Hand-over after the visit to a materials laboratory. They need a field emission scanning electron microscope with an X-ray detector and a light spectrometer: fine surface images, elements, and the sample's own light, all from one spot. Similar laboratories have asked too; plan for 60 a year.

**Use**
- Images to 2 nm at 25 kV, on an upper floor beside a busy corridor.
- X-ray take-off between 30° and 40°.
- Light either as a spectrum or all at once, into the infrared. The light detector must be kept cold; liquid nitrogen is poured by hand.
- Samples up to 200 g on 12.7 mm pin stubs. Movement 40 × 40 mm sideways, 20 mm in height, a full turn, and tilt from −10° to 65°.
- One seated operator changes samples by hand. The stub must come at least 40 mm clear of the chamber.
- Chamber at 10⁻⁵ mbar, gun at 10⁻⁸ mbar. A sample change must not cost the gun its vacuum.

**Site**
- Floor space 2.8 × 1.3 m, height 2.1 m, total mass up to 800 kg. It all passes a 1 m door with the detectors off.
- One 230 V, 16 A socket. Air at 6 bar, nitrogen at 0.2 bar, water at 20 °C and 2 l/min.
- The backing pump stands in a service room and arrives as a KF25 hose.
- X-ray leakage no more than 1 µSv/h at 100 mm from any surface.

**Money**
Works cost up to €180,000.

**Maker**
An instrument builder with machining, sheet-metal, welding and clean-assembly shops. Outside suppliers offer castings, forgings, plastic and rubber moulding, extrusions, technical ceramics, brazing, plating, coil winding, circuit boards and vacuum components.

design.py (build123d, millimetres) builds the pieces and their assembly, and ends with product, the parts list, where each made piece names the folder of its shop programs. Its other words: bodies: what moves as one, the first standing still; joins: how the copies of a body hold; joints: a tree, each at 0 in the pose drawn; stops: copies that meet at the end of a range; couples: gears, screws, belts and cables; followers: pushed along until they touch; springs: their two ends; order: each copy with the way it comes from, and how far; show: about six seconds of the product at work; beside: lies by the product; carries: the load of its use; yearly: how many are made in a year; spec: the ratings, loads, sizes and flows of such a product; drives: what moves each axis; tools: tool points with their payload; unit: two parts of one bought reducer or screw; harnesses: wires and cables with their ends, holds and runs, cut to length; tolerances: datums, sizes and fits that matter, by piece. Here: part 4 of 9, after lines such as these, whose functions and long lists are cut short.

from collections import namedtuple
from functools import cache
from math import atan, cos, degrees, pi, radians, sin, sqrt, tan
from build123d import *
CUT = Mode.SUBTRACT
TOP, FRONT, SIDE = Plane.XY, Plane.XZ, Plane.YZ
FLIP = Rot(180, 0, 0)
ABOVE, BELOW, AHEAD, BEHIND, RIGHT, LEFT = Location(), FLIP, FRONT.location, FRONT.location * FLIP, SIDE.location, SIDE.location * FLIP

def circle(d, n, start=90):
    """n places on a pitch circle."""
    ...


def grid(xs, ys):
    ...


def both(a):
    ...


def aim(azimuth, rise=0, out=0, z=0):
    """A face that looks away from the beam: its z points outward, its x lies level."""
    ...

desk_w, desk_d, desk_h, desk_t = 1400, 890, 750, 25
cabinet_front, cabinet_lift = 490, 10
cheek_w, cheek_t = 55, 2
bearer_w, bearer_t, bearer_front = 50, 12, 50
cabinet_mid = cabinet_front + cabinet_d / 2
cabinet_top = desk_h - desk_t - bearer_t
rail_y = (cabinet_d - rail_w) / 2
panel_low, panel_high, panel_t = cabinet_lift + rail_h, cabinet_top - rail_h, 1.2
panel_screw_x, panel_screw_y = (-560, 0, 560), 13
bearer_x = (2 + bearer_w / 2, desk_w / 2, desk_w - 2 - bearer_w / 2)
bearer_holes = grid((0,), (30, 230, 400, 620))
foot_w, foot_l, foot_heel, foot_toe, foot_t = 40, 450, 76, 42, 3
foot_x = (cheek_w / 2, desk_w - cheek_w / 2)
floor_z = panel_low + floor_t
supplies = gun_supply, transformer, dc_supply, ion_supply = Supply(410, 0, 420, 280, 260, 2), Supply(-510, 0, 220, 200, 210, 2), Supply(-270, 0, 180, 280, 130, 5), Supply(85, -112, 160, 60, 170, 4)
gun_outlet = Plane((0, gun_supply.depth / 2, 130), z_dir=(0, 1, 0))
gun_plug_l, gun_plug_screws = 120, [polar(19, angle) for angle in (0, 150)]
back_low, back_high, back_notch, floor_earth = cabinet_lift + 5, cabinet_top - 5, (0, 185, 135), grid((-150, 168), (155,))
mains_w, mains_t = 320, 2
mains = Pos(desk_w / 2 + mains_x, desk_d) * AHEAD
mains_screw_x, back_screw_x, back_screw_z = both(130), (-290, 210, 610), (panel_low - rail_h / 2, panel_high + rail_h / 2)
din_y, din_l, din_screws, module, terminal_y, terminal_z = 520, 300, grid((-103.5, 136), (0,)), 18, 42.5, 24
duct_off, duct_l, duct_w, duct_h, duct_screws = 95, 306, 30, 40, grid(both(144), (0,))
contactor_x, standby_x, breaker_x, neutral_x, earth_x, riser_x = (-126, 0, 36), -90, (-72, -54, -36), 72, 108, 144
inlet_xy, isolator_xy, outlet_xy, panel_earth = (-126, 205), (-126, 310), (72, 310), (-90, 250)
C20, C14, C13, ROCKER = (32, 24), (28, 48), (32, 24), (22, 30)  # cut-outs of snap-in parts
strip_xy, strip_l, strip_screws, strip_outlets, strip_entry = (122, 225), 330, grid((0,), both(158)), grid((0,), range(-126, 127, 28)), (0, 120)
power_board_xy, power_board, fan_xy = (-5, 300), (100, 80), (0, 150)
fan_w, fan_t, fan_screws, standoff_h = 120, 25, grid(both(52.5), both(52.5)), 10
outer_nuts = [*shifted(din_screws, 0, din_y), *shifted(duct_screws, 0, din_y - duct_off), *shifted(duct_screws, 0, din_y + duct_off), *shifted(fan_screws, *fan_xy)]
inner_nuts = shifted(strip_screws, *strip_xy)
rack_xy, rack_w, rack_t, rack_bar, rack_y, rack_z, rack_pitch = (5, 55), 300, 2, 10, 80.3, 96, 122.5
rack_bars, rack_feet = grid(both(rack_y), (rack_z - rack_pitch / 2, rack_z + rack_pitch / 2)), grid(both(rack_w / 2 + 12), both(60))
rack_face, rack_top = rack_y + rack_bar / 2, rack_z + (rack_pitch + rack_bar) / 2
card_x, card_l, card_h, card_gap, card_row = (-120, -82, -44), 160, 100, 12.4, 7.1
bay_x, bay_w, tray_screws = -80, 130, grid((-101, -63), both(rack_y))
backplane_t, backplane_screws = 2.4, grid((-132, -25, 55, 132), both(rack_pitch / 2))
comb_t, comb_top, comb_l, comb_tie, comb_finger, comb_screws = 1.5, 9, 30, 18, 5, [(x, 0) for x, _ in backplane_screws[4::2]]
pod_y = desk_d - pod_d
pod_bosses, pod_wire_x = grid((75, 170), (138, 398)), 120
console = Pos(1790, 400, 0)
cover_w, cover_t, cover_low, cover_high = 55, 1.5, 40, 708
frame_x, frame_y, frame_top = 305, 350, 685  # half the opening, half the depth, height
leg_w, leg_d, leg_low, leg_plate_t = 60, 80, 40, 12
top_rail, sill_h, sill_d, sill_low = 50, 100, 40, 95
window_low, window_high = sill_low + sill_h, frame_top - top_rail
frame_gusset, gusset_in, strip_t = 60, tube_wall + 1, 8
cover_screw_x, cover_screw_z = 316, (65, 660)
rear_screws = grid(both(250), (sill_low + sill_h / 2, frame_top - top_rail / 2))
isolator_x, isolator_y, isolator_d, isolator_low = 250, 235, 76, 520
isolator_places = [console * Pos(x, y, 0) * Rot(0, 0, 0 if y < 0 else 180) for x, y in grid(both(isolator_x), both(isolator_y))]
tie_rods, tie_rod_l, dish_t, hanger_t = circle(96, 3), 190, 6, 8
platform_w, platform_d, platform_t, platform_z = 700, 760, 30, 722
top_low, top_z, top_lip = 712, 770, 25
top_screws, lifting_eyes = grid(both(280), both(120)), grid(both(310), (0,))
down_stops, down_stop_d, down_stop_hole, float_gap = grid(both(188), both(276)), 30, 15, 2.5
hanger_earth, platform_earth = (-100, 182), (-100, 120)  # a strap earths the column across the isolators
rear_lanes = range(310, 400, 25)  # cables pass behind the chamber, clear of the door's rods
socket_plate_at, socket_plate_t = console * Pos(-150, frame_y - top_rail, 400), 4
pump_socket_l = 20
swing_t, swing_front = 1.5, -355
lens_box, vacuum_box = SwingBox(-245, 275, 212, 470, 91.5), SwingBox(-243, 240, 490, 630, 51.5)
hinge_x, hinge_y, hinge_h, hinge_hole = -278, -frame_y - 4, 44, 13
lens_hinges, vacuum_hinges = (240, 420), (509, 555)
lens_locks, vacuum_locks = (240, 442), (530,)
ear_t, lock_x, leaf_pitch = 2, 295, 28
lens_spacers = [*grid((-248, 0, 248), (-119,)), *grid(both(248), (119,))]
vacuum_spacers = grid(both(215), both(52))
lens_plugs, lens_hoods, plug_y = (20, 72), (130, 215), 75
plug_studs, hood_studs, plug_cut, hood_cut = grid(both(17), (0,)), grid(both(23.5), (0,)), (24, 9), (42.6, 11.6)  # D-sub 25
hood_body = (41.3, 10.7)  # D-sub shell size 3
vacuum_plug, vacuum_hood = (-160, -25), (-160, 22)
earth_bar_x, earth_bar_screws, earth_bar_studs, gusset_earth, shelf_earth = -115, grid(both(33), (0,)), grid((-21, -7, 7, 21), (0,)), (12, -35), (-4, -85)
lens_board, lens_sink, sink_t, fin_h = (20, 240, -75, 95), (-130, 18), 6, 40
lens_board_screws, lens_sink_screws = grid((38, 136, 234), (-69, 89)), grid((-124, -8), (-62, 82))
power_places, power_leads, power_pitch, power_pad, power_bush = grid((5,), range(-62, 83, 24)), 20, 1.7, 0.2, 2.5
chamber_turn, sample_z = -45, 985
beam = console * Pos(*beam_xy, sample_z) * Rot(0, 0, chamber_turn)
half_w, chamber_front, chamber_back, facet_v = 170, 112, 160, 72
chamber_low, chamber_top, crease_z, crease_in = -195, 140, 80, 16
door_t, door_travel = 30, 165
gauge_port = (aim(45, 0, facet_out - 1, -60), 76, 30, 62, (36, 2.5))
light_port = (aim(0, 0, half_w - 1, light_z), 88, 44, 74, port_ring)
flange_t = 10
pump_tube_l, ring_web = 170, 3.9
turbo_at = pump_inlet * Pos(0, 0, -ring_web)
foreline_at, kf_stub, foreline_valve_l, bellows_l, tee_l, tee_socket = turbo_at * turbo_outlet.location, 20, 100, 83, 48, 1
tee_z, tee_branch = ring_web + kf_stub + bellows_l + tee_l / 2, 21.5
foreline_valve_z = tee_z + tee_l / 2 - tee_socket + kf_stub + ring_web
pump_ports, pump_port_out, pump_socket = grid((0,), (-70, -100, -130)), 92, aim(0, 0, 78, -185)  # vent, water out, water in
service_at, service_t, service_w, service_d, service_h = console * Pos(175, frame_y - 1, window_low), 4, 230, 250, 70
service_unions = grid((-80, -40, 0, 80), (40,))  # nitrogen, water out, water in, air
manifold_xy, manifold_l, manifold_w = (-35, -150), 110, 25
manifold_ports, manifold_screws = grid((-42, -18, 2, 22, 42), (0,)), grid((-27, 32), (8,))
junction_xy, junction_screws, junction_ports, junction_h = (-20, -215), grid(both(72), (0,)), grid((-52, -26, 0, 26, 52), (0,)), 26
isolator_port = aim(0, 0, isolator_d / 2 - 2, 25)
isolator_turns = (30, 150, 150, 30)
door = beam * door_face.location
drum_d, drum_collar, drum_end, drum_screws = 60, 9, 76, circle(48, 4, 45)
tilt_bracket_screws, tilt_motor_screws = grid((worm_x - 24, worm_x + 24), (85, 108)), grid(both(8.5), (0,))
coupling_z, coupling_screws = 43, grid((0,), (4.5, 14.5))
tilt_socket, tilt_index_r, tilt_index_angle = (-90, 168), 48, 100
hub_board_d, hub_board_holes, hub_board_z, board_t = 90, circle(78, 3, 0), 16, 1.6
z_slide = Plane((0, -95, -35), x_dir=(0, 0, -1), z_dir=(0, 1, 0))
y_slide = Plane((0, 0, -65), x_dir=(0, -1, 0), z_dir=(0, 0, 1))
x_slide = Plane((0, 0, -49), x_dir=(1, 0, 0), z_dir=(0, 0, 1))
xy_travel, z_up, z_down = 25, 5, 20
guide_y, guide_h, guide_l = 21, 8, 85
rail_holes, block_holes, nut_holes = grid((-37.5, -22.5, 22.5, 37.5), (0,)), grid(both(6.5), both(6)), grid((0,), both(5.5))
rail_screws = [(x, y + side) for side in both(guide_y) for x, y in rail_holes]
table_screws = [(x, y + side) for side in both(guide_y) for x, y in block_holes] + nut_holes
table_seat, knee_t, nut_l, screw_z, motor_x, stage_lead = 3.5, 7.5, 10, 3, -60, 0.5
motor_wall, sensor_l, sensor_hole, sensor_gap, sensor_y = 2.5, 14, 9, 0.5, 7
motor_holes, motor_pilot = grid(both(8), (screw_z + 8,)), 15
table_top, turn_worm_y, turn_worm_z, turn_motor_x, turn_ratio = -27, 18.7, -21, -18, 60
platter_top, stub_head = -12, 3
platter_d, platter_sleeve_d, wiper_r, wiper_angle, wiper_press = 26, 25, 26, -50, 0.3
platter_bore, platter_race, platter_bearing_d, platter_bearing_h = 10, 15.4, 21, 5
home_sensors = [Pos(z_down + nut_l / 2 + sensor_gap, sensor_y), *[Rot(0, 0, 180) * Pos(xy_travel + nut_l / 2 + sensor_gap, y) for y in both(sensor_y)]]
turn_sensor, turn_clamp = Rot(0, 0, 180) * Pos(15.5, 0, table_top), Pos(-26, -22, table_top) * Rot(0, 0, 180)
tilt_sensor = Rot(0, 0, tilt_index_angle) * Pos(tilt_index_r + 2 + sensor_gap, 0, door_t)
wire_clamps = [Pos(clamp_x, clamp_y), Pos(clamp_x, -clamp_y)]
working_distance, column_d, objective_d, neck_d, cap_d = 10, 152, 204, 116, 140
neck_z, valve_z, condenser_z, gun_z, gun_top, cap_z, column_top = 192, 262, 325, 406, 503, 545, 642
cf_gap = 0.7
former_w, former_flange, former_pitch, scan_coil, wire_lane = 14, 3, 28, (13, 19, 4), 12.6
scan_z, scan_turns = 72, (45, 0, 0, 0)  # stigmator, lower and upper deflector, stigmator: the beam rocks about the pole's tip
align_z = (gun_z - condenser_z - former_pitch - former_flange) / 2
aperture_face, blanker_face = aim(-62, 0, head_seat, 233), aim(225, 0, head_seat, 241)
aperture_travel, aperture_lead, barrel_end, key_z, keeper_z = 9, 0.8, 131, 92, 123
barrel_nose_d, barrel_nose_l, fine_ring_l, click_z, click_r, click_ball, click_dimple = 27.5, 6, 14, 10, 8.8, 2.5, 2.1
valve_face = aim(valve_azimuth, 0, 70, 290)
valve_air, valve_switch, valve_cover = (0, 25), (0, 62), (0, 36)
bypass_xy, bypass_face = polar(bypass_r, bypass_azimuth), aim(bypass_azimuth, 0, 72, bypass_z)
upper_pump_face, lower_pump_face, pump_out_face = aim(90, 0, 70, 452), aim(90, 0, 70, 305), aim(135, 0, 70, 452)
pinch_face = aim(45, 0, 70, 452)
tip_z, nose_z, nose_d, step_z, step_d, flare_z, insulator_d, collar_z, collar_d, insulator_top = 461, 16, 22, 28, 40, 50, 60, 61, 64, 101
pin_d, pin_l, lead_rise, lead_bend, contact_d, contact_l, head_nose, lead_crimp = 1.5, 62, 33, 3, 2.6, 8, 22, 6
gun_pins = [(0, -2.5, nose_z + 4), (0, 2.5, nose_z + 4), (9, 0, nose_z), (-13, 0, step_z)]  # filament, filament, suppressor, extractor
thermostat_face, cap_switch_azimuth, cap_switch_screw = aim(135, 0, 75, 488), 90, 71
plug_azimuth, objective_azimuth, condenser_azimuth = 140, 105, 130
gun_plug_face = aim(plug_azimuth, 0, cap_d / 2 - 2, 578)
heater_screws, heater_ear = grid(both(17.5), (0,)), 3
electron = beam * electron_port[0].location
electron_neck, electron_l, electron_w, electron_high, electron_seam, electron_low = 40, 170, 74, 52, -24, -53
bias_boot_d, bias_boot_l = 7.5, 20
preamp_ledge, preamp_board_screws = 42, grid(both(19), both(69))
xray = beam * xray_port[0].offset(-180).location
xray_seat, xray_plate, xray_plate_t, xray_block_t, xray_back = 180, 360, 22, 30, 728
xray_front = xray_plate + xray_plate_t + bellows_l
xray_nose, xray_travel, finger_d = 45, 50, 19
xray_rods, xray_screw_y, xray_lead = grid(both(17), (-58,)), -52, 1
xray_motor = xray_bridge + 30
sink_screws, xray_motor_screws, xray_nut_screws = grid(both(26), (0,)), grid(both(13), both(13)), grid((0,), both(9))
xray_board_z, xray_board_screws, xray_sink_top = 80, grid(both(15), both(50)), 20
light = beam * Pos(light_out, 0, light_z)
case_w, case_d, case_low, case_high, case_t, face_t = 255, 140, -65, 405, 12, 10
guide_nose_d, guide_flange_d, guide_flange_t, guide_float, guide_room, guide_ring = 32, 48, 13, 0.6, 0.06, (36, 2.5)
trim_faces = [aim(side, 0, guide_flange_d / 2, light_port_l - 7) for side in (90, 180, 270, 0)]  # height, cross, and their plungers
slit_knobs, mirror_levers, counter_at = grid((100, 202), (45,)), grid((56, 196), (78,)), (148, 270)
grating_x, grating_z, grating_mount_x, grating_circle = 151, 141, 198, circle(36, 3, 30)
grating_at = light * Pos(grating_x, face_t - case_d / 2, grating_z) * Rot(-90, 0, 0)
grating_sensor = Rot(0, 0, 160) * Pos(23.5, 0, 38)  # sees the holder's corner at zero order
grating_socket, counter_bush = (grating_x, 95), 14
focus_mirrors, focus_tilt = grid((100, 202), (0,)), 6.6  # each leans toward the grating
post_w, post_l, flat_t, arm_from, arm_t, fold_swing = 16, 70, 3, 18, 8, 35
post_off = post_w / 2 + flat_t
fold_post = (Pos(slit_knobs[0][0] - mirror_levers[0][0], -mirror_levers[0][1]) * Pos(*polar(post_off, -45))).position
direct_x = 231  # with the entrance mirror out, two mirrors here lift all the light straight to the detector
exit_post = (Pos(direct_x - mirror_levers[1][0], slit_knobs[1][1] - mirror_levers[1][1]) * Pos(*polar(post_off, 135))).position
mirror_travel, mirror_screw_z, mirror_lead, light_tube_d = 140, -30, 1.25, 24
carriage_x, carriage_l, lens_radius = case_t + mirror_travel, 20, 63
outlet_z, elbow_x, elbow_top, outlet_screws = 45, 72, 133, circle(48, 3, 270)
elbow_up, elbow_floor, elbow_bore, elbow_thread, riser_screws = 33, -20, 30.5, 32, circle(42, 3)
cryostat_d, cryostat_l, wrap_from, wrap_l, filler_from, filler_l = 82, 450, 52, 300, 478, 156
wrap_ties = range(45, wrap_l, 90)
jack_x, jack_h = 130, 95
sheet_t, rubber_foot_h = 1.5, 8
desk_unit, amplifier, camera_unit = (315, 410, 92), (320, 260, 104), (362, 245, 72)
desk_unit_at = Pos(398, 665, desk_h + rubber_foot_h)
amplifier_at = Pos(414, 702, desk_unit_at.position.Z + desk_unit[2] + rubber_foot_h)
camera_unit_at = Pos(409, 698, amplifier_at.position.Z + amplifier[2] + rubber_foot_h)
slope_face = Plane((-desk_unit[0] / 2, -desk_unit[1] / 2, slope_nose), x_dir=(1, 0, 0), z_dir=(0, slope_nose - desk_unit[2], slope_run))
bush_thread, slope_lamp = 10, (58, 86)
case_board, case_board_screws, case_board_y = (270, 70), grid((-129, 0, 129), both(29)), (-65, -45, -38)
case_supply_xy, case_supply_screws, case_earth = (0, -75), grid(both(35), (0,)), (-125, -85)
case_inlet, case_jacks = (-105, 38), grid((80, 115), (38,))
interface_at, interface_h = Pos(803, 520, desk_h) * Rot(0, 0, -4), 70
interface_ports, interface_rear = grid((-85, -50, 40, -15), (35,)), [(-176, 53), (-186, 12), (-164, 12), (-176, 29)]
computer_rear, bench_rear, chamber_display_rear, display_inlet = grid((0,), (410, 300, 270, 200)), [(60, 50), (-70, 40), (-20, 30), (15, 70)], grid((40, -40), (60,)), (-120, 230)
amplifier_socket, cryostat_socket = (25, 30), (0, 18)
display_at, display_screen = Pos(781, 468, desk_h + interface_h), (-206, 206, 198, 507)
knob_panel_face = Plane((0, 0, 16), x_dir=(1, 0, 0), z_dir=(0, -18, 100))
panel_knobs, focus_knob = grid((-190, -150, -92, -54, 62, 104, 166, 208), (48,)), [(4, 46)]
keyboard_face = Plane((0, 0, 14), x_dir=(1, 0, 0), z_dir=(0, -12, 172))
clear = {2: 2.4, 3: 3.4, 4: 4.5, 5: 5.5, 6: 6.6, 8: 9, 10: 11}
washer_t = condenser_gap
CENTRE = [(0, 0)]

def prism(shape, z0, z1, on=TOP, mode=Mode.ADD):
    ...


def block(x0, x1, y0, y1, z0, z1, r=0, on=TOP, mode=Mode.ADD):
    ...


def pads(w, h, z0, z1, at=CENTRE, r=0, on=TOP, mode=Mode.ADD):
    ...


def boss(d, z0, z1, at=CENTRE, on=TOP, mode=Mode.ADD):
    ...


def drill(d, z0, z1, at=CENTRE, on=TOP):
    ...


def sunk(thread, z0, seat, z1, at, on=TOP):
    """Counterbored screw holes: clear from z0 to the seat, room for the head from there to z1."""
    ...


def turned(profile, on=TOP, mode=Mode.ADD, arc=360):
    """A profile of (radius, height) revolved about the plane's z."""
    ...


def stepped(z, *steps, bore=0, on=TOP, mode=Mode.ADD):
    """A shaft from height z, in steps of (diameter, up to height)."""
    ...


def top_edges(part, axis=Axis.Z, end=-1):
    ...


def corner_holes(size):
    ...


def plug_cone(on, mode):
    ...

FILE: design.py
@cache
def make_cable_head():  # the cable's end, potted into the gun cap for good
    with BuildPart() as part:
        nose, rise = head_nose + 2 - cap_d / 2, tip_z + pin_l + lead_rise - gun_plug_face.origin.Z
        stepped(nose, (16, -19), (20, 0), (28, 14), (18, 30))
        drill(pin_d, nose, nose + lead_crimp, [(y, z + rise) for _, y, z in gun_pins])
    return part.part


@cache
def make_gun_plug():  # its two screws fit one way only, and press the rubber cone into the supply's well
    with BuildPart() as part:
        plug_cone(TOP, Mode.ADD)
        stepped(0, (48, 4), (28, 14), (18, 30))
        drill(clear[4], 0, 4, gun_plug_screws)
    return part.part


@cache
def make_conduit_fitting():
    with BuildPart() as part:
        stepped(-12, (20, 0), (26, 14))
    return part.part


@cache
def make_pin_stub():
    with BuildPart() as part:
        stepped(-stub_head - 8, (3.15, -stub_head), (12.7, 0))
    return part.part


@cache
def make_heater_socket():
    with BuildPart() as part:
        pads(42, 24, 0, heater_ear, r=2)
        pads(28, 24, heater_ear, 22, r=2)
        drill(clear[3], 0, heater_ear, heater_screws)
        drill(5, 14, 22, grid((-7, 0, 7), (0,)))
    return part.part


@cache
def make_round_socket():
    with BuildPart() as part:
        stepped(-6, (12, 0), (18, 3), (14, 10))
    return part.part


@cache
def make_coaxial_socket(collar=18):
    with BuildPart() as part:
        stepped(-10, (bush_thread, 0), (collar, 2), (9.6, 12))
    return part.part


@cache
def make_pump_socket():  # SHV jack on both sides of the shelf: its contacts lie deep in their insulators
    with BuildPart() as part:
        stepped(-pump_socket_l - 8, (9.6, -8), (12, 0), (18, 3), (9.6, pump_socket_l))
        drill(7, pump_socket_l - 10, pump_socket_l)
        drill(7, -pump_socket_l - 8, 2 - pump_socket_l)
    return part.part


@cache
def make_valve_cylinder():
    with BuildPart() as part:
        turned([(4.05, -12), (8, -12), (8, 0), (26, 0, 2), (26, 100, 8), (0, 100), (0, 40), (4.05, 40)])
        boss(9, 22, 36, [valve_air], FRONT)
        drill(24, 22.5, 27, [valve_cover], SIDE)  # round cover with its screw
        boss(22, 22.5, 23.5, [valve_cover], SIDE)
        boss(5.5, 23.5, 25, [valve_cover], SIDE)
        drill(4, -27, -24, [valve_cover], SIDE)  # breather
    return part.part


@cache
def make_valve_piston():
    with BuildPart() as part:
        stepped(-22, (6, -12), (8, 38))
    return part.part


@cache
def make_chamber_camera():
    with BuildPart() as part:
        stepped(-10, (25.4, 0))
        pads(62, 72, 0, 86, r=3)
    return part.part


@cache
def make_photomultiplier():
    with BuildPart() as part:
        stepped(0, (19.9, 6), (26, 110))
    return part.part


@cache
def make_xray_sensor():
    with BuildPart() as part:
        turned([(3, 0), (6, 0), (finger_d / 2, 6), (finger_d / 2, 10), (finger_d / 2 - 1.05, 10), (finger_d / 2 - 1.05, 22), (0, 22), (0, 4), (3, 4)])
    return part.part


@cache
def make_current_amplifier():
    with BuildPart() as part:
        prism([(0, 0), (88, 0), (88, 48), (45, 74), (0, 74)], -30, 30, FRONT)
        pads(3, 60, 58, 74, grid(range(8, 40, 7), (0,)), mode=CUT)
        boss(10, -36, -30, [amplifier_socket], FRONT)
    return part.part


# Bought drives and guides


@cache
def make_guide_rail():  # size 7 miniature ball guide
    with BuildPart() as part:
        pads(guide_l, 7, 0, 4.8)
        sunk(2, 0, 2.5, 4.8, rail_holes)
    return part.part


@cache
def make_guide_block():
    with BuildPart() as part:
        pads(30.8, 17, 1.5, guide_h)
        pads(31, 7.06, 1.5, 4.83, mode=CUT)
        drill(2, guide_h - 3, guide_h, block_holes)
    return part.part


@cache
def make_stage_motor():  # NEMA 8
    with BuildPart() as part:
        pads(20, 20, motor_x - 30, motor_x, [(0, screw_z)], 1.5, SIDE)
        boss(motor_pilot, motor_x, motor_x + 1.5, [(0, screw_z)], SIDE)
        drill(4.06, motor_x - 24, motor_x + 2, [(0, screw_z)], SIDE)
        drill(2, motor_x - 5, motor_x, motor_holes, SIDE)
    return part.part


@cache
def make_stage_screw():
    with BuildPart() as part:
        boss(4, motor_x - 23.95, xy_travel + nut_l / 2 + 1, [(0, screw_z)], SIDE)
    return part.part


@cache
def make_stage_nut():
    with BuildPart() as part:
        pads(nut_l, 16, -1.5, guide_h)
        drill(4.06, -nut_l, nut_l, [(0, screw_z)], SIDE)
        drill(2, guide_h - 4, guide_h, nut_holes)
    return part.part


@cache
def make_turn_motor():
    with BuildPart() as part:
        stepped(-32, (10, 0), (8, 4))
        drill(2.06, -12, 4)
    return part.part


@cache
def make_tilt_motor():
    with BuildPart() as part:
        boss(26, 0, 118)
        chamfer(top_edges(part, end=0), 1.8)
        drill(6.06, 0, 12)
        drill(3, 0, 7, tilt_motor_screws)
    return part.part


@cache
def make_worm_coupling():
    with BuildPart() as part:
        stepped(0, (14, 18), bore=6)
        drill(3, 0, 7, coupling_screws, FRONT)
    return part.part


@cache
def make_grating_motor():
    with BuildPart() as part:
        boss(44, 0, 30)
        drill(5.06, 18, 30)
        drill(3, 0, 7, grating_circle)
    return part.part


@cache
def make_turn_wheel():
    with BuildPart() as part:
        stepped(0, (14, 3), (30, 9), bore=platter_bore - 0.08)
        boss(2, 0.5, 3, [(-13.5, 0)])
    return part.part


@cache
def make_xray_motor():  # NEMA 14
    with BuildPart() as part:
        pads(35, 35, 0, 45, r=3)
        boss(22, -2, 0)
        drill(5.06, -2, 30)
        drill(3, 0, 4.5, xray_motor_screws)
    return part.part


@cache
def make_xray_nut():
    with BuildPart() as part:
        stepped(0, (24, 4), (11, 12), bore=5.06)
        drill(clear[3], 0, 4, xray_nut_screws)
    return part.part


@cache
def make_encoder():
    with BuildPart() as part:
        stepped(-16, (bush_thread, 0), (20, 2))
        drill(6.06, -10, 2)
    return part.part


@cache
def make_encoder_knob():
    with BuildPart() as part:
        stepped(-9.95, (6, 2.3), (22, 16))
        chamfer(top_edges(part), 1.5)
    return part.part


@cache
def make_mirror_knob():
    with BuildPart() as part:
        boss(26, 0, 16)
        chamfer(top_edges(part), 2)
        drill(5.95, 0, 13)
    return part.part


# Bought optics


@cache
def make_focus_mirror():  # the cell turns on its stud, and three screws aim and focus it
    with BuildPart() as part:
        cell = Pos(0, 0, -8) * Rot(0, -focus_tilt, 0)
        stepped(-12, (30, 0), (6, 7))
        boss(70, -14, 0, on=Plane(cell))
        boss(7, 0, 3, circle(50, 3, 60), Plane(cell))
        with Locations(cell * Pos(0, 0, -13 - 600)):
            Sphere(600, mode=CUT)
    return part.part


@cache
def make_grating():
    with BuildPart() as part:
        block(-22, 22, 8, 14, 2, 46)
    return part.part


@cache
def make_tube_lens():  # shuts the light tube and focuses the collector's parallel beam on the entrance slit, 136 further on
    with BuildPart() as part:
        boss(17.9, 0, 4)
        with Locations(Pos(0, 0, 4 - lens_radius) * Rot(0, 90, 0)):
            Sphere(lens_radius, mode=Mode.INTERSECT)
    return part.part


@cache
def make_slit_micrometer():
    with BuildPart() as part:
        stepped(-face_t - 6, (bush_thread, 0), (48, 6), (40, 20), (28, 30))
    return part.part


@cache
def make_mirror_lever():
    with BuildPart() as part:
        stepped(-30, (6, 4.05), (16, 10))
        block(0, 22, -3, 3, 10, 15, 2)
    return part.part


@cache
def make_lever_bush():
    with BuildPart() as part:
        stepped(-face_t - 6, (bush_thread, 0), (16, 4), bore=6.06)
    return part.part


@cache
def make_slit():  # screws onto its micrometer's bush
    with BuildPart() as part:
        axis = -case_d / 2
        boss(18, axis + 20, -face_t)
        block(-9, 9, 0, 15, axis + 20, axis + 32)
        block(-12, 12, 15, 23, axis - 14, axis + 32)
        drill(bush_thread, -face_t - 8, -face_t)
        prism([(-4, 15), (4, 15), (0.25, 23), (-0.25, 23)], axis - 7, axis + 7, mode=CUT)
    return part.part


@cache
def make_elbow_mirror():  # turns the light upward
    with BuildPart() as part:
        boss(25, elbow_floor, 12.5)
        prism([(-13, -13), (13, 13), (-13, 13)], -13, 13, FRONT, CUT)
        drill(4, elbow_floor, elbow_floor + 10)
    return part.part


@cache
def make_mirror_post():
    with BuildPart() as part:
        pads(post_w, post_w, 0, post_l)
        block(post_w / 2, post_off, -11, 11, post_l - 34, post_l)
        drill(4, 0, 12)
    return part.part


@cache
def make_wavelength_counter():  # counts the grating motor's steps, and the home sensor sets it to zero
    with BuildPart() as part:
        boss(bush_thread, -counter_bush, 0)
        pads(27, 47, 0, 20, r=3)
        pads(19, 13, 18, 20, [(0, 11)], 1, mode=CUT)
        boss(18, 20, 32, [(0, -10)])
    return part.part


@cache
def make_cryostat():
    with BuildPart() as part:
        stepped(-14, (60, 0), (cryostat_d - 6, 34), (cryostat_d + 8, wrap_from), (cryostat_d, cryostat_l))
        boss(18, 30, 56, [(0, 18)], SIDE)
        boss(14, -46, -30, [cryostat_socket], FRONT)
        boss(16, cryostat_l, cryostat_l + 18, grid(both(27), (0,)))
        drill(16, cryostat_l - 14, cryostat_l)
    return part.part


@cache
def make_cryostat_wrap():
    with BuildPart() as part:
        laps, r = 10, cryostat_d / 2
        lap = wrap_l / laps
        turned([(r, wrap_l), (r, 0), *[(r + out, lap * (k + up)) for k in range(laps) for out, up in ((6.5, 0), (4.5, 1))]])
        for z in wrap_ties:  # cable ties with their heads
            stepped(z, (cryostat_d + 14, z + 4), bore=cryostat_d + 8)
            block(-3, 3, -r - 11, -r - 6, z - 1, z + 5)
    return part.part


@cache
def make_filler_vessel():
    with BuildPart() as part:
        stepped(cryostat_l - filler_from - 12, (16, 0), (cryostat_d, filler_l))
        stepped(cryostat_l - filler_from - 12, (8, 10), (62, filler_l), mode=CUT)
    return part.part


@cache
def make_funnel():
    with BuildPart() as part:
        turned([(5, -70), (6.5, -70), (6.5, -35), (31, 0), (57, 37), (57, 42), (55.5, 42), (55.5, 37.5), (5, -34.5)])
    return part.part


@cache
def make_lab_jack():
    with BuildPart() as part:
        pads(170, 130, 0, 10, r=10)
        pads(160, 124, jack_h - 9, jack_h, r=6)
        middle = jack_h / 2
        for side in both(1):
            arm = [(side * x, z) for x, z in ((70, 9), (50, 9), (14, middle), (50, jack_h - 8), (70, jack_h - 8), (34, middle))]
            cross = [(side * x, z) for x, z in ((10, 9), (30, 9), (72, middle), (30, jack_h - 8), (10, jack_h - 8), (52, middle))]
            for y in (-52, 46):
                prism(arm, y, y + 6, FRONT)
            for y in (-46, 40):
                prism(cross, y, y + 6, FRONT)
        boss(14, -55, 55, grid((-62, -24, 24, 62), (middle,)), FRONT)
        stepped(-75, (10, 78), (34, 98), on=Plane((0, 0, middle), x_dir=(0, 1, 0), z_dir=(1, 0, 0)))
    return part.part


# Bought electrical parts


def supply_holes(supply):
    return grid(both(supply.length / 2 - 20), both(supply.depth / 2 + 10))


def supply_ports(supply):
    return [(32 * k - 16 * (supply.ports - 1), supply.depth / 2 - 30) for k in range(supply.ports)]


@cache
def make_supply(supply):
    with BuildPart() as part:
        pads(supply.length, supply.depth + 40, 0, 3, r=3)
        pads(supply.length, supply.depth, 3, supply.high, r=4)
        pads(22, 34, supply.high, supply.high + 5, supply_ports(supply), 2)
        drill(clear[5], 0, 3, supply_holes(supply))
    return part.part


@cache
def make_case_supply():
    with BuildPart() as part:
        pads(92, 54, 0, 30, r=2)
        drill(3, 0, 7, case_supply_screws)
    return part.part


@cache
def make_gun_supply():
    with BuildPart() as part:
        add(make_supply(gun_supply))
        plug_cone(gun_outlet, CUT)
        drill(4, -11, 0, gun_plug_screws, gun_outlet)
    return part.part


@cache
def make_din_rail():  # TS 35 x 7.5
    with BuildPart() as part:
        half = [(13.5, 0), (13.5, 6.5), (17.5, 6.5), (17.5, 7.5), (12.5, 7.5), (12.5, 1)]
        prism([*half, *[(-y, z) for y, z in half[::-1]]], -din_l / 2, din_l / 2, SIDE)
        drill(clear[4], 0, 1, din_screws)
    return part.part


@cache
def make_rail_unit(modules, poles, toggle=False):  # DIN 43880
    with BuildPart() as part:
        w, half = modules * module - 0.4, [(terminal_y, 4), (terminal_y, 45), (22.5, 45), (22.5, 68)]
        prism([*half, *[(-y, z) for y, z in half[::-1]]], -w / 2, w / 2, SIDE)
        pads(w, 35, 6.5, 7.5, mode=CUT)
        pads(w, 32, 4, 6.5, mode=CUT)
        drill(5.5, 38, 45, grid([8 * k - 4 * (poles - 1) for k in range(poles)], both(33)))
        if toggle:
            prism([(-6, 68), (6, 68), (12, 77), (8, 79)], -6, 6, SIDE)
    return part.part


@cache
def make_duct():
    with BuildPart() as part:
        half = [(duct_w / 2, 0), (duct_w / 2, duct_h, 6), (1.5, duct_h), (1.5, duct_h - 1.5), (duct_w / 2 - 1.5, duct_h - 1.5, 4.5), (duct_w / 2 - 1.5, 1.5)]
        prism([*half, *[(-y, *rest) for y, *rest in half[::-1]]], -duct_l / 2, duct_l / 2, SIDE)
        pads(14, duct_w + 2, 8, duct_h, grid(range(-riser_x, riser_x + 1, module), (0,)), mode=CUT)
        drill(clear[4], 0, 1.5, duct_screws)
    return part.part


def snap_in(cut, depth, t):
    """A body with a bezel and two barbs, in a panel that lies under z = 0."""
    w, h = cut
    pads(w + 4, h + 4, 0, 2.5, r=1.5)
    pads(w - 0.2, h - 0.2, -depth, 0, r=1)
    prism([(-w / 2 - 0.6, -t), (1 - w / 2, -t - 8), (w / 2 - 1, -t - 8), (w / 2 + 0.6, -t)], -4, 4, FRONT)


@cache
def make_mains_inlet():  # IEC 60320 C20
    with BuildPart() as part:
        snap_in(C20, 40, mains_t)
        pads(29, 21, -17, 2.5, r=3.5, mode=CUT)
        pads(5, 2, -17, -2, [(-6.5, -4), (6.5, -4), (0, 4)])
    return part.part


@cache
def make_case_inlet():  # IEC 60320 C14
    with BuildPart() as part:
        snap_in(C14[::-1], 24, sheet_t)
        prism([(-21, -8), (3, -8), (3, 3), (-2, 8), (-16, 8), (-21, 3)], -15, 2.5, mode=CUT)
        pads(2, 4, -15, -1, [(-16, -2), (-2, -2), (-9, 2)])
        prism([(-8, 2.5), (8, 2.5), (8, 7)], 9, 19, SIDE)
    return part.part


def outlet_slots(z, places=CENTRE):  # IEC 60320 C13
    pads(2.5, 5, z - 12, z, [(x + dx, y + dy) for x, y in places for dx, dy in ((-7, -2), (7, -2), (0, 2))], mode=CUT)


@cache
def make_bake_outlet():
    with BuildPart() as part:
        snap_in(C13, 24, mains_t)
        outlet_slots(2.5)
    return part.part


@cache
def make_main_switch():
    with BuildPart() as part:
        snap_in(ROCKER, 40, mains_t)
        prism([(-12, 2.5), (12, 2.5), (12, 9)], -9, 9, SIDE)
    return part.part


@cache
def make_outlet_strip():
    with BuildPart() as part:
        pads(44, strip_l, 0, 2, r=4)
        pads(44, strip_l - 28, 2, 40, r=2)
        boss(15, -6, 0, [strip_entry])
        outlet_slots(40, strip_outlets)
        drill(clear[4], 0, 2, strip_screws)
    return part.part


@cache
def make_fan():
    with BuildPart() as part:
        pads(fan_w, fan_w, 0, fan_t, r=6)
        stepped(0, (fan_w - 4, fan_t), bore=42, mode=CUT)
        pads(fan_w, 5, 0, 3)
        pads(5, fan_w, 0, 3)
        for k in range(7):
            prism([(-9, 5), (-7, 5), (9, 23), (7, 23)], 18, 56, aim(360 * k / 7))
        drill(clear[4], 0, fan_t, fan_screws)
    return part.part


@cache
def make_card_guide():
    with BuildPart() as part:
        floor = (rack_pitch - rack_bar - card_h) / 2
        pads(7, 2 * rack_y + 7, 0, floor + 2)
        pads(board_t + 0.2, 2 * rack_face, floor - 0.05, floor + 2, mode=CUT)
        pegs = grid((0,), both(rack_y))
        boss(3.59, -5, 0, pegs)
        chamfer(part.edges().group_by(Axis.Z)[0], 0.4)
        pads(4, 1, -5, 0, pegs, mode=CUT)  # split, so that they spring into the rail
    return part.part


@cache
def make_card_plug():  # DIN 41612 type C
    with BuildPart() as part:
        block(-7.5, 11, -44, 44, board_t, 2 * card_row - board_t)
        pads(85.1, 8.6, -7.5, -0.9, [(0, card_row)], on=SIDE, mode=CUT)
    return part.part


@cache
def make_card_socket():
    with BuildPart() as part:
        pads(94, 10.5, -card_gap, 2.9 - card_gap, [(0, card_row)], on=SIDE)
        pads(85, 8.5, -card_gap, -0.9, [(0, card_row)], on=SIDE)
    return part.part


@cache
def make_power_amplifier():  # TO-220 on its insulating pad, with a shoulder bush for the screw; its leads are bent down to the board
    with BuildPart() as part:
        block(-4.5, 13, -6.5, 6.5, 0, power_pad)
        block(-2.8, 12.4, -5, 5, power_pad, power_pad + 1.3)
        block(3.4, 12.4, -5, 5, power_pad + 1.3, power_pad + 4.5)
        boss(6, power_pad + 1.3, power_bush)
        drill(3.1, 0, power_bush)
        x, low = power_leads, board_t - sink_t
        for y in (power_pitch * k for k in range(-2, 3)):
            prism([(12, 2.5), (x - 0.25, 2.5), (x - 0.25, low), (x + 1.5, low), (x + 1.5, low + 0.5), (x + 0.25, low + 0.5), (x + 0.25, 3), (12, 3)], y - 0.4, y + 0.4, FRONT)
    return part.part


@cache
def make_tie_mount():  # the bundle lies along x
    with BuildPart() as part:
        pads(19, 19, 0, 1.5, r=2)
        pads(10, 5, 1.5, 4.6)
        pads(5, 5, 1.5, 3.3, mode=CUT)
    return part.part


@cache
def make_weld_bush():
    with BuildPart() as part:
        stepped(0, (7.5, 0.8), (6, standoff_h))
        drill(3, 2, standoff_h)
    return part.part


@cache
def make_bias_module():
    with BuildPart() as part:
        pads(40, 50, 0, 14, r=1)
    return part.part


@cache
def make_bias_feedthrough():  # on the air side the lead is potted into a silicone boot
    with BuildPart() as part:
        stepped(-8, (1, -4), (4, electron_neck), (bias_boot_d, electron_neck + bias_boot_l))
    return part.part


@cache
def make_panel_lamp():
    with BuildPart() as part:
        turned([(0, -14), (bush_thread / 2, -14), (bush_thread / 2, 0), (6, 0), (6, 1.5), (4, 1.5), (4, 5, 3), (0, 5)])
    return part.part


@cache
def make_stage_socket():
    with BuildPart() as part:
        stepped(-8, (20, 0), (27, 4), (23, 18))
    return part.part


@cache
def make_air_union():
    with BuildPart() as part:
        stepped(-14, (bush_thread, 0), (14, 4), (10, 14), bore=2.5)
    return part.part


@cache
def make_power_plug():
    with BuildPart() as part:
        pads(40, 14, 0, 22, r=1)
        pads(plug_cut[0] - 0.6, plug_cut[1] - 0.6, -8, 0, r=1)
        boss(3, -4, 0, plug_studs)
    return part.part


@cache
def make_signal_hood():
    with BuildPart() as part:
        prism([(-27, 0), (27, 0), (27, 16), (-8, 32), (-27, 32)], -8, 8, FRONT)
        pads(*hood_body, -8, 0, r=1)
        boss(3, -4, 0, hood_studs)
    return part.part


@cache
def make_push_button():
    with BuildPart() as part:
        boss(bush_thread, -18, 0)
        pads(21, 25, 0, 3, r=1)
        pads(16, 19, 3, 6, r=1)
    return part.part


@cache
def make_panel_switch():
    with BuildPart() as part:
        boss(bush_thread, -16, 0)
        pads(19, 15, 0, 2, r=1)
        prism([(-7, 2), (7, 2), (7, 7)], -5, 5, FRONT)
    return part.part


@cache
def make_panel_knob():
    with BuildPart() as part:
        turned([(0, -14), (bush_thread / 2, -14), (bush_thread / 2, 0), (9, 0), (9, 3), (7.5, 4), (6.5, 17), (0, 17)])
    return part.part


@cache
def make_counting_dial():
    with BuildPart() as part:
        stepped(-14, (bush_thread, 0), (26, 10), (15, 22))
    return part.part


@cache
def make_bar_meter():
    with BuildPart() as part:
        boss(bush_thread, -14, 0)
        pads(20, 54, 0, 3, r=1)
    return part.part


@cache
def make_scan_interface():
    with BuildPart() as part:
        block(-205, 205, -142, 142, 0, interface_h, 10)
        fillet(top_edges(part), 3)
        pads(370, 36, 140, 142, [(0, 34)], 4, FRONT, CUT)
        pads(18, 10, 205, 206, interface_ports, 1, SIDE)
        pads(18, 12, -143, -142, interface_rear, 1, FRONT)
    return part.part


@cache
def make_display():
    with BuildPart() as part:
        low, w, h = 173, 450, 349
        block(-w / 2, w / 2, low, low + h, -22, 0, 7, FRONT)
        fillet(top_edges(part, Axis.Y, 0), 3)
        block(*display_screen, -22, 0, on=FRONT, mode=CUT)
        pads(12, 5, 0, 1.5, grid((-30, -10, 10, 30, 190), (low + 12,)), 2, FRONT)
    return part.part


@cache
def make_display_stand():
    with BuildPart() as part:
        block(-150, 130, 18, 185, 0, 14, 30)
        block(-62, 52, 112, 150, 14, 380, 10)
        block(-60, 60, 290, 400, -115, -50, 8, FRONT)
        block(-219, 219, 179, 516, -55, -22, 12, FRONT)
        block(*display_screen, -22, -3, on=FRONT)
        pads(26, 18, -56, -55, [display_inlet], 2, FRONT)
    return part.part


@cache
def make_knob_panel():
    with BuildPart() as part:
        prism([(8, 0), (100, 0), (100, 34, 4), (0, 16, 4), (0, 8)], -261, 261, SIDE)
        boss(6, -1, 15, panel_knobs + focus_knob, knob_panel_face)
    return part.part


@cache
def make_focus_knob(d):
    with BuildPart() as part:
        turned([(0, 15), (2.97, 15), (2.97, 1), (d / 2, 1), (d / 2 - 1, 22, 3), (0, 22)])
    return part.part


@cache
def make_keyboard():
    with BuildPart() as part:
        prism([(0, 0), (172, 0), (172, 26, 4), (0, 14, 5)], -228, 228, SIDE)
        pitch = 19
        rows = [(1.5, 1, 1.5, 6, 1.5, 1, 1, 1.5), (2.25, *[1] * 10, 2.75), (1.75, *[1] * 11, 2.25), (1.5, *[1] * 12, 1.5), (*[1] * 13, 2)]
        keys = [(sum(row[:k]) + wide / 2, y, wide) for y, row in enumerate(rows) for k, wide in enumerate(row)]
        keys += [(x + 0.5, 5.4, 1) for x in (0, 2, 3, 4, 5, 6.5, 7.5, 8.5, 9.5, 11, 12, 13, 14)]
        keys += [(x, y, 1) for x, y in [*grid((16, 17, 18), (0, 3, 4, 5.4)), (17, 1), *grid((19.5, 20.5, 21.5, 22.5), range(5))]]
        with BuildSketch(keyboard_face.offset(-0.5)):
            for x, y, wide in keys:
                with Locations(((x - 11.5) * pitch, 32 + y * pitch)):
                    Rectangle(wide * pitch - 1.5, pitch - 1.5)
        extrude(amount=8, taper=16)
    return part.part


@cache
def make_mouse_pad():
    with BuildPart() as part:
        pads(295, 228, 0, 3, r=4)
    return part.part


@cache
def make_mouse():
    with BuildPart() as part:
        for z, w, length, y in ((0, 60, 112, 0), (10, 64, 118, 0), (22, 58, 104, -3), (32, 40, 70, -9), (37, 12, 22, -13)):
            with BuildSketch(Plane((0, y, z))):
                Ellipse(w / 2, length / 2)
        loft()
    return part.part


@cache
def make_chamber_display():
    with BuildPart() as part:
        block(-112, 112, 0, 218, -160, 0, 5, FRONT)
        block(-95, 95, 0, 195, -250, -160, 10, FRONT)
        block(-98, 74, 42, 202, -8, 0, 16, FRONT, CUT)
        block(-97.5, 73.5, 42.5, 201.5, -8, -2, 15.5, FRONT)
        fillet(part.edges().filter_by_position(Axis.Y, 1.9, 2.1), 5)
        boss(11, 0, 12, grid((93,), (60, 95, 130)), FRONT)
        pads(26, 18, -251, -250, chamber_display_rear, 2, FRONT)
    return part.part


@cache
def make_computer():
    with BuildPart() as part:
        block(-89, 89, 12, 435, 0, 450, 3)
        block(-79, 79, 10, 436, -12, 0, 3, FRONT)
        pads(148, 40, -2, 0, grid((0,), (405, 360, 315)), 1, FRONT, CUT)
        pads(140, 4, -3, 0, grid((0,), range(40, 220, 12)), 1, FRONT, CUT)
        pads(110, 60, -89, -86, [(250, 290)], 10, SIDE, CUT)
        pads(26, 18, -436, -435, computer_rear, 1, FRONT)
    return part.part


@cache
def make_computer_bezel():
    with BuildPart() as part:
        block(-89, 89, 0, 450, -12, 2, 5, FRONT)
        fillet(top_edges(part, Axis.Y, 0), 4)
        block(-79, 79, 10, 436, -12, 2, 3, FRONT, CUT)
    return part.part


@cache
def make_bench_unit(w, high):
    with BuildPart() as part:
        block(-w / 2, w / 2, 6, high, -190, 0, 4, FRONT)
        block(6 - w / 2, w / 2 - 6, 12, high - 6, -2, 0, 2, FRONT, CUT)
        boss(12, -2, 8, grid((-60, -30, 0, 30), (high - 28,)), FRONT)
        boss(18, 0, 6, grid(both(w / 2 - 25), (25, 165)))
        pads(26, 18, -194, -190, bench_rear, 2, FRONT)
    return part.part


# Places


def on(frame, points=CENTRE, z=0, face=TOP, turn=Location()):
    """Places at points of a face of a frame, z above it."""
    return [frame * face.location * Pos(x, y, z) * turn for x, y in points]


def at(frame, z=0, face=TOP):
    return frame * face.location * Pos(0, 0, z)


def swing(box):
    return console * Pos((box.left + box.right) / 2, swing_front, (box.low + box.high) / 2) * Rot(-90, 0, 0)


def panel(place, unit):
    return at(place, unit[1] / 2 - 2, FRONT)


def both_sides(frame, points, half):
    return on(frame, points, half, SIDE) + on(frame, points, -half, SIDE, FLIP)


HALF_TURNS = (Location(), Rot(0, 0, 180))
cabinet = Pos(desk_w / 2, cabinet_mid, 0)
pod = Pos(0, pod_y, desk_h)
supply_at = {supply: cabinet * Pos(supply.x, supply.y, floor_z) for supply in supplies}
din_at, ducts, power_board_at = mains * Pos(0, din_y), on(mains, grid((0,), (din_y - duct_off, din_y + duct_off))), mains * Pos(*power_board_xy, standoff_h - mains_t)
inlet_at, main_switch_at, outlet_at, strip_at = on(mains, [inlet_xy, isolator_xy, outlet_xy, strip_xy], -mains_t, turn=Rot(0, 180, 0))
rack = cabinet * Pos(*rack_xy, floor_z)
comb_at = rack * Pos(0, rack_face, rack_z - rack_pitch / 2)
backplane_at = rack * Pos(0, -rack_face - backplane_t, rack_z) * BEHIND
cards = [rack * Pos(x - board_t / 2, card_gap - rack_face, rack_z) * RIGHT for x in card_x]
card_guides = [rack * Pos(x, 0, rack_z) * turn * Pos(0, 0, (rack_bar - rack_pitch) / 2) for turn in (ABOVE, BELOW) for x in card_x]
fans = [mains * Pos(fan_xy), rack * Pos(bay_x, 0, rack_top + rack_t)]
lens_at, vacuum_at = swing(lens_box), swing(vacuum_box)
lens_top = console * Pos((lens_box.left + lens_box.right) / 2, swing_front + plug_y, lens_box.high)
lens_deck, vacuum_back = at(lens_at, swing_t + standoff_h), at(vacuum_at, vacuum_box.deep + swing_t)
plug_places, hood_places = ([*on(lens_top, grid(xs, (0,))), vacuum_back * Pos(place)] for xs, place in ((lens_plugs, vacuum_plug), (lens_hoods, vacuum_hood)))
# Tie mounts: on the two boxes, on the leg by their hinges, on the side rail, under the cabinet's upper back rail, and behind the chamber
tie_mounts = [lens_top * Pos(-215, 5), vacuum_back * Pos(-228, 0), *on(console, [(-287, 230), (-313, 260)], -frame_x, SIDE, Rot(0, 0, 90)),
              *on(console, grid((100,), (sill_low + 36, sill_low + 14)), top_rail / 2 - frame_x - leg_w / 2, SIDE), *on(cabinet, grid((-180, 260), (rail_y,)), panel_high, turn=FLIP),
              *on(beam, grid((0,), rear_lanes), top_z - sample_z), Pos(cheek_t, cabinet_mid, 450) * RIGHT * Rot(0, 0, 90), Pos(pod_wire_x - 35, cabinet_mid, desk_h - desk_t) * FLIP,
              cabinet * Pos(40, rail_y, panel_high) * FLIP, *on(mains, grid((riser_x,), (290, 140)), turn=Rot(0, 0, -90)),
              console * Pos(-205, frame_y - sill_d, sill_low + 70) * AHEAD * Rot(0, 0, -90), beam * Pos(-190, -19, top_z - sample_z) * Rot(0, 0, 142)]
tie_bases = ("Lens box-1", "Vacuum box back-1", *["Frame leg-1"] * 2, *["Side rail-1"] * 2, *["Cabinet rail-4"] * 2, *["Console top-1"] * 4, "Cabinet cheek-1", "Desk top-1",
             "Cabinet rail-4", *["Mains panel-1"] * 2, "Sill rail-2", "Console top-1")
hinge_places = [console * Pos(hinge_x, hinge_y, z) for z in lens_hinges + vacuum_hinges]
glide_places = [*grid(foot_x, (cabinet_front - foot_l + 15,)), *[(x, y) for y in (desk_d - 30, cabinet_front + 30) for x in (19, desk_w - 19)]]
gauge_at = at(beam, flange_t + 25 + ring_web / 2, gauge_port[0])
tee_at = at(foreline_at, tee_z)
pirani_at = at(tee_at, tee_branch + kf_stub + ring_web / 2, Plane.ZX)
kf_joints = [at(foreline_at, ring_web / 2), gauge_at, *[place * Rot(0, 0, 90) for place in (at(foreline_at, foreline_valve_z - ring_web / 2), pirani_at)]]
manifold_at, junction_at = on(service_at, [manifold_xy, junction_xy], service_t)
manifold_outlets, pump_outlets = on(manifold_at, manifold_ports, manifold_w), on(turbo_at, pump_ports, pump_port_out, SIDE)
regulator_at = on(manifold_at, [(0, manifold_w / 2)], manifold_l / 2, SIDE)[0]
vent_valve_at, pilot_valve_at = pump_outlets[0] * Rot(0, 0, -90), manifold_outlets[0] * Rot(0, 0, -90)
union_places = on(service_at, service_unions, face=FRONT, turn=FLIP)
isolator_stands = [at(place, isolator_low) * Rot(0, 0, turn) for place, turn in zip(isolator_places, isolator_turns)]
isolator_inlets = [at(stand, face=isolator_port) for stand in isolator_stands]
transit_places = on(console, down_stops, frame_top - hanger_t - float_gap - washer_t, turn=FLIP)
hub = at(door, drum_end)

slides = [at(beam, face=face) for face in (z_slide, y_slide, x_slide)]
turn_motor_at = on(beam, [(turn_worm_y, turn_worm_z)], turn_motor_x, SIDE)[0]
sensor_places = [*[slide * sensor for slide, sensor in zip(slides, home_sensors)], beam * turn_sensor, door * tilt_sensor, grating_at * grating_sensor]
clamp_places = [slides[1] * wire_clamps[0], slides[2] * wire_clamps[1], beam * turn_clamp]
wiper_at = beam * Rot(0, 0, wiper_angle) * Pos(wiper_r, 0, platter_top - wiper_press)
gun = at(beam, tip_z) * Rot(0, 0, plug_azimuth)
pin_tops = [gun * Pos(x, y, z + pin_l) for x, y, z in gun_pins]
cap_switch_at = at(beam, gun_top + cf_gap + 20) * Rot(0, 0, cap_switch_azimuth)
scan, chase = beam * Rot(0, 0, objective_azimuth), at(beam, condenser_z) * Rot(0, 0, condenser_azimuth)
formers = [*[at(scan, scan_z + k * former_pitch) * Rot(0, 0, turn) for k, turn in enumerate(scan_turns)], at(chase, gun_z - condenser_z - align_z) * FLIP * Rot(0, 0, 45)]
coil_places = [[at(former, face=aim(turn, 0, former_w / 2, former_flange + 0.5 + scan_coil[1] / 2)) for turn in range(0, 360, 90)] for former in formers]
aperture, blanker, valve = (at(beam, face=face) for face in (aperture_face, blanker_face, valve_face))
click_at = on(aperture, [(0, barrel_end + click_z)], click_r + sqrt(click_ball**2 - click_dimple**2) / 2, FRONT)[0]
bypass_at = beam * Pos(*bypass_xy, chamber_top)
condenser_ends = [at(beam, condenser_z), at(beam, gun_z) * FLIP]
cf16_places = [at(beam, cf_gap, face) for face in (upper_pump_face, lower_pump_face, pump_out_face, pinch_face)]
electron_box = at(electron, electron_neck)
xray_drive = xray * Pos(0, xray_screw_y, xray_motor)
light_port_at = at(beam, face=light_port[0])
tube_plunger_at = at(light_port_at, (light_tube_d - 0.05 + click_ball - guide_flange_d) / 2, trim_faces[2])
mirror_screw_at = on(light, [(0, mirror_screw_z)], face=SIDE)[0]
slope, amplifier_face, camera_face = at(desk_unit_at, face=slope_face), panel(amplifier_at, amplifier), panel(camera_unit_at, camera_unit)
tilt_socket_at = door * Pos(*tilt_socket, door_t) * FLIP
grating_socket_at = on(light, [grating_socket], -case_d / 2, FRONT, FLIP)[0]
shelf = at(socket_plate_at, socket_plate_t)
current_amplifier_at, vacuum_board_at = beam * Pos(half_w + 8, -42, top_z - sample_z), at(vacuum_at, swing_t + 20 + board_t) * FLIP
gun_outlet_at = at(supply_at[gun_supply], face=gun_outlet)
pump_plugs = [cf16_places[0] * Rot(0, 0, 18), cf16_places[1] * Rot(0, 0, -52)]
lens_posts, vacuum_posts = ([(x, -y) for x, y in spacers] for spacers in (lens_spacers, vacuum_spacers))
preamp_at, bias_module_at = electron_box * Pos(0, -preamp_ledge, electron_l / 2) * BEHIND, electron_box * Pos(0, electron_high - 3, electron_l / 2) * AHEAD
xray_sink_at = at(xray, xray_front + xray_block_t)
xray_board_at = xray_sink_at * Pos(0, xray_sink_top + 3, xray_board_z) * BEHIND
levers, slits = on(light, mirror_levers, case_d / 2, FRONT), on(light, slit_knobs, case_d / 2, FRONT)
exit_lean = degrees(atan(exit_post.Y / exit_post.X))
fold_arm_at, exit_arm_at = (at(lever, -arm_from - arm_t) * Rot(0, 0, turn) for lever, turn in zip(levers, (fold_swing, exit_lean)))
direct_mirror_at = light * Pos(direct_x, 0) * Rot(0, 90, 0) * FLIP
posts = [fold_arm_at * Pos(fold_post) * Rot(0, 0, 135) * FLIP, light * Pos(slit_knobs[1][0], case_d / 2 - face_t, outlet_z) * AHEAD * Rot(0, 0, 45) * Pos(-post_off, 0),
         exit_arm_at * Pos(exit_post.length, 0) * Rot(0, 0, -45 - exit_lean) * FLIP]
cases = [(desk_unit_at, desk_unit[1] / 2, 0), (amplifier_at, amplifier[1] / 2, 2), (camera_unit_at, camera_unit[1] / 2, 2)]
case_boards = [case * Pos(0, y, standoff_h) for (case, *_), y in zip(cases, case_board_y)]
case_supplies = [case * Pos(0, rear, sheet_t) * Pos(case_supply_xy) for case, rear, _ in cases]
case_inlets, rear_jacks = ([p for case, rear, inset in cases for p in on(case, points, inset - rear, FRONT, Rot(0, 180, 0))] for points in ([case_inlet], case_jacks))
# Earth points: studs with a nut in the mains panel and the three cases, then screws in tapped holes
earth_studs = [(mains * Pos(panel_earth), mains_t), *[(case * Pos(0, rear, sheet_t) * Pos(case_earth), sheet_t) for case, rear, _ in cases]]
earth_points = [*[stud for stud, _ in earth_studs], cabinet * Pos(*floor_earth[0], floor_z), socket_plate_at * Pos(shelf_earth) * FLIP,
                console * Pos(-frame_x, gusset_in - frame_y, window_high) * AHEAD * Pos(gusset_earth), lens_top * Pos(earth_bar_x, 0, 4) * Pos(earth_bar_studs[3]), cabinet * Pos(*floor_earth[1], floor_z),
                console * Pos(*hanger_earth, frame_top - hanger_t) * FLIP, console * Pos(*platform_earth, platform_z) * FLIP]


def leaf_screws(hinges, side):
    return [p for hinge in hinges for p in on(hinge, grid((side * hinge_hole,), both(leaf_pitch / 2)), -2, FRONT)]


# Self-clinching nuts, by the sheet that they are pressed into
clinched = {
    "Mains panel-1": on(mains, outer_nuts, -mains_t, turn=FLIP) + on(mains, inner_nuts),
    "Rack hood-1": on(fans[1], fan_screws, -rack_t, turn=FLIP),
    "Lens box-1": on(lens_top * Pos(earth_bar_x, 0), earth_bar_screws, -swing_t, turn=FLIP),
    "Lens hinge ear-1": [at(screw, -2 - ear_t) * FLIP for screw in leaf_screws(hinge_places[:2], 1)],
    "Vacuum hinge ear-1": [at(screw, -2 - ear_t) * FLIP for screw in leaf_screws(hinge_places[2:], 1)],
}


def port_screws(port, seat=flange_t - 4):
    return on(beam, circle(port[3], 3), seat, port[0])


def slide_fixings(name, frame, bed, table, seat=table_seat):
    return {
        f"{name} rails": ("Cap screw M2x6", bed, on(frame, rail_screws, 2.5)),
        f"{name} motor": ("Cap screw M2x6", bed, on(frame, motor_holes, motor_x + motor_wall, SIDE)),
        f"{name} table": (f"Cap screw M2x{seat + 2.5:g}", table, on(frame, table_screws, guide_h + seat)),
    }


# What each set of screws holds: the screw, the body it moves with, and where its heads bear
fixings = {
    "desk top": ("Tapping screw 4.2x32", "frame", [p for x in bearer_x for p in on(Pos(x, bearer_front), bearer_holes, cabinet_top, turn=FLIP)]),
    "pod": ("Tapping screw 4.2x32", "frame", on(pod, pod_bosses, 6 - desk_t, turn=FLIP)),
    "knee panel": ("Button screw M4x8", "frame", [p for z, turn in ((panel_low + panel_t, Location()), (panel_high - panel_t, FLIP)) for p in on(Pos(desk_w / 2, cabinet_front), grid(panel_screw_x, (panel_screw_y,)), z, turn=turn)]),
    "cabinet back": ("Button screw M4x8", "frame", on(Pos(desk_w / 2, desk_d), grid(back_screw_x, back_screw_z), -panel_t, FRONT, FLIP)),
    "supplies": ("Cap screw M5x10", "frame", [p for supply in supplies for p in on(supply_at[supply], supply_holes(supply), 3)]),
    "gun plug": ("Cap screw M4x12", "frame", on(gun_outlet_at, gun_plug_screws, 4)),
    "mains panel": ("Button screw M4x8", "frame", on(mains, grid(mains_screw_x, back_screw_z), -mains_t, turn=FLIP)),
    "din rail": ("Button screw M4x8", "frame", on(din_at, din_screws, 1)),
    "ducts": ("Button screw M4x8", "frame", [p for duct in ducts for p in on(duct, duct_screws, 1.5)]),
    "outlet strip": ("Button screw M4x8", "frame", on(strip_at, strip_screws, 2)),
    "power board": ("Button screw M3x6", "frame", on(power_board_at, corner_holes(power_board), board_t)),
    **{f"fan {k}": ("Cap screw M4x30", "frame", on(fan, fan_screws, fan_t)) for k, fan in enumerate(fans, 1)},
    **{f"earth {k}": ("Button screw M4x8", "frame", [at(stud, -t) * FLIP]) for k, (stud, t) in enumerate(earth_studs, 1)},
    **{f"earth {k}": ("Button screw M4x8", body, [at(earth_points[k - 1], 0.8)]) for k, body in enumerate(("frame", "frame", "frame", "lens box", "frame", "frame", "frame"), 5)},
    "rack rails": ("Button screw M4x8", "frame", both_sides(rack, rack_bars, rack_w / 2 + rack_t)),
    "comb": ("Cap screw M3x8", "frame", on(comb_at, comb_screws, -comb_t, FRONT, FLIP)),
    "backplane": ("Cap screw M3x8", "frame", on(backplane_at, backplane_screws, turn=FLIP)),
    "rack hood": ("Button screw M3x6", "frame", on(rack, tray_screws, rack_top + rack_t)),
    "rack": ("Button screw M4x8", "frame", on(rack, rack_feet, rack_t)),
    "lens board": ("Button screw M3x6", "lens box", on(lens_deck, lens_board_screws, board_t)),
    "lens heat sink": ("Cap screw M3x12", "lens box", on(lens_deck, lens_sink_screws, sink_t)),
    "power packages": ("Cap screw M3x8", "lens box", on(lens_deck, power_places, sink_t + power_bush)),
    **{f"lock {k}": ("Cap screw M5x10", f"lock screw {k}", [place]) for k, place in enumerate(on(console, grid((lock_x,), lens_locks + vacuum_locks), frame_y + ear_t, FRONT), 1)},
    "dishes": ("Cap screw M8x30", "frame", [at(p, isolator_low - dish_t) * FLIP for p in isolator_places]),
    "platform": ("Cap screw M8x30", "frame", [at(p, platform_z) for p in isolator_places]),
    "transit locks": ("Cap screw M8x30", "frame", transit_places),
    "console top": ("Tapping screw 4.2x32", "frame", on(console, top_screws, platform_z + 13, turn=FLIP)),
    "side covers": ("Button screw M4x8", "frame", [p for turn in HALF_TURNS for p in on(console * turn, grid(both(cover_screw_x), cover_screw_z), frame_y + cover_t, FRONT)]),
    "rear cover": ("Button screw M4x8", "frame", on(console, rear_screws, -frame_y - cover_t, FRONT, FLIP)),
    "lens hinges": ("Button screw M4x8", "frame", leaf_screws(hinge_places[:2], -1)),
    "vacuum hinges": ("Button screw M4x8", "frame", leaf_screws(hinge_places[2:], -1)),
    "lens leaves": ("Button screw M4x8", "lens box", leaf_screws(hinge_places[:2], 1)),
    "vacuum leaves": ("Button screw M4x8", "vacuum box", leaf_screws(hinge_places[2:], 1)),
    "lens posts": ("Button screw M4x8", "lens box", on(lens_at, lens_posts, turn=FLIP)),
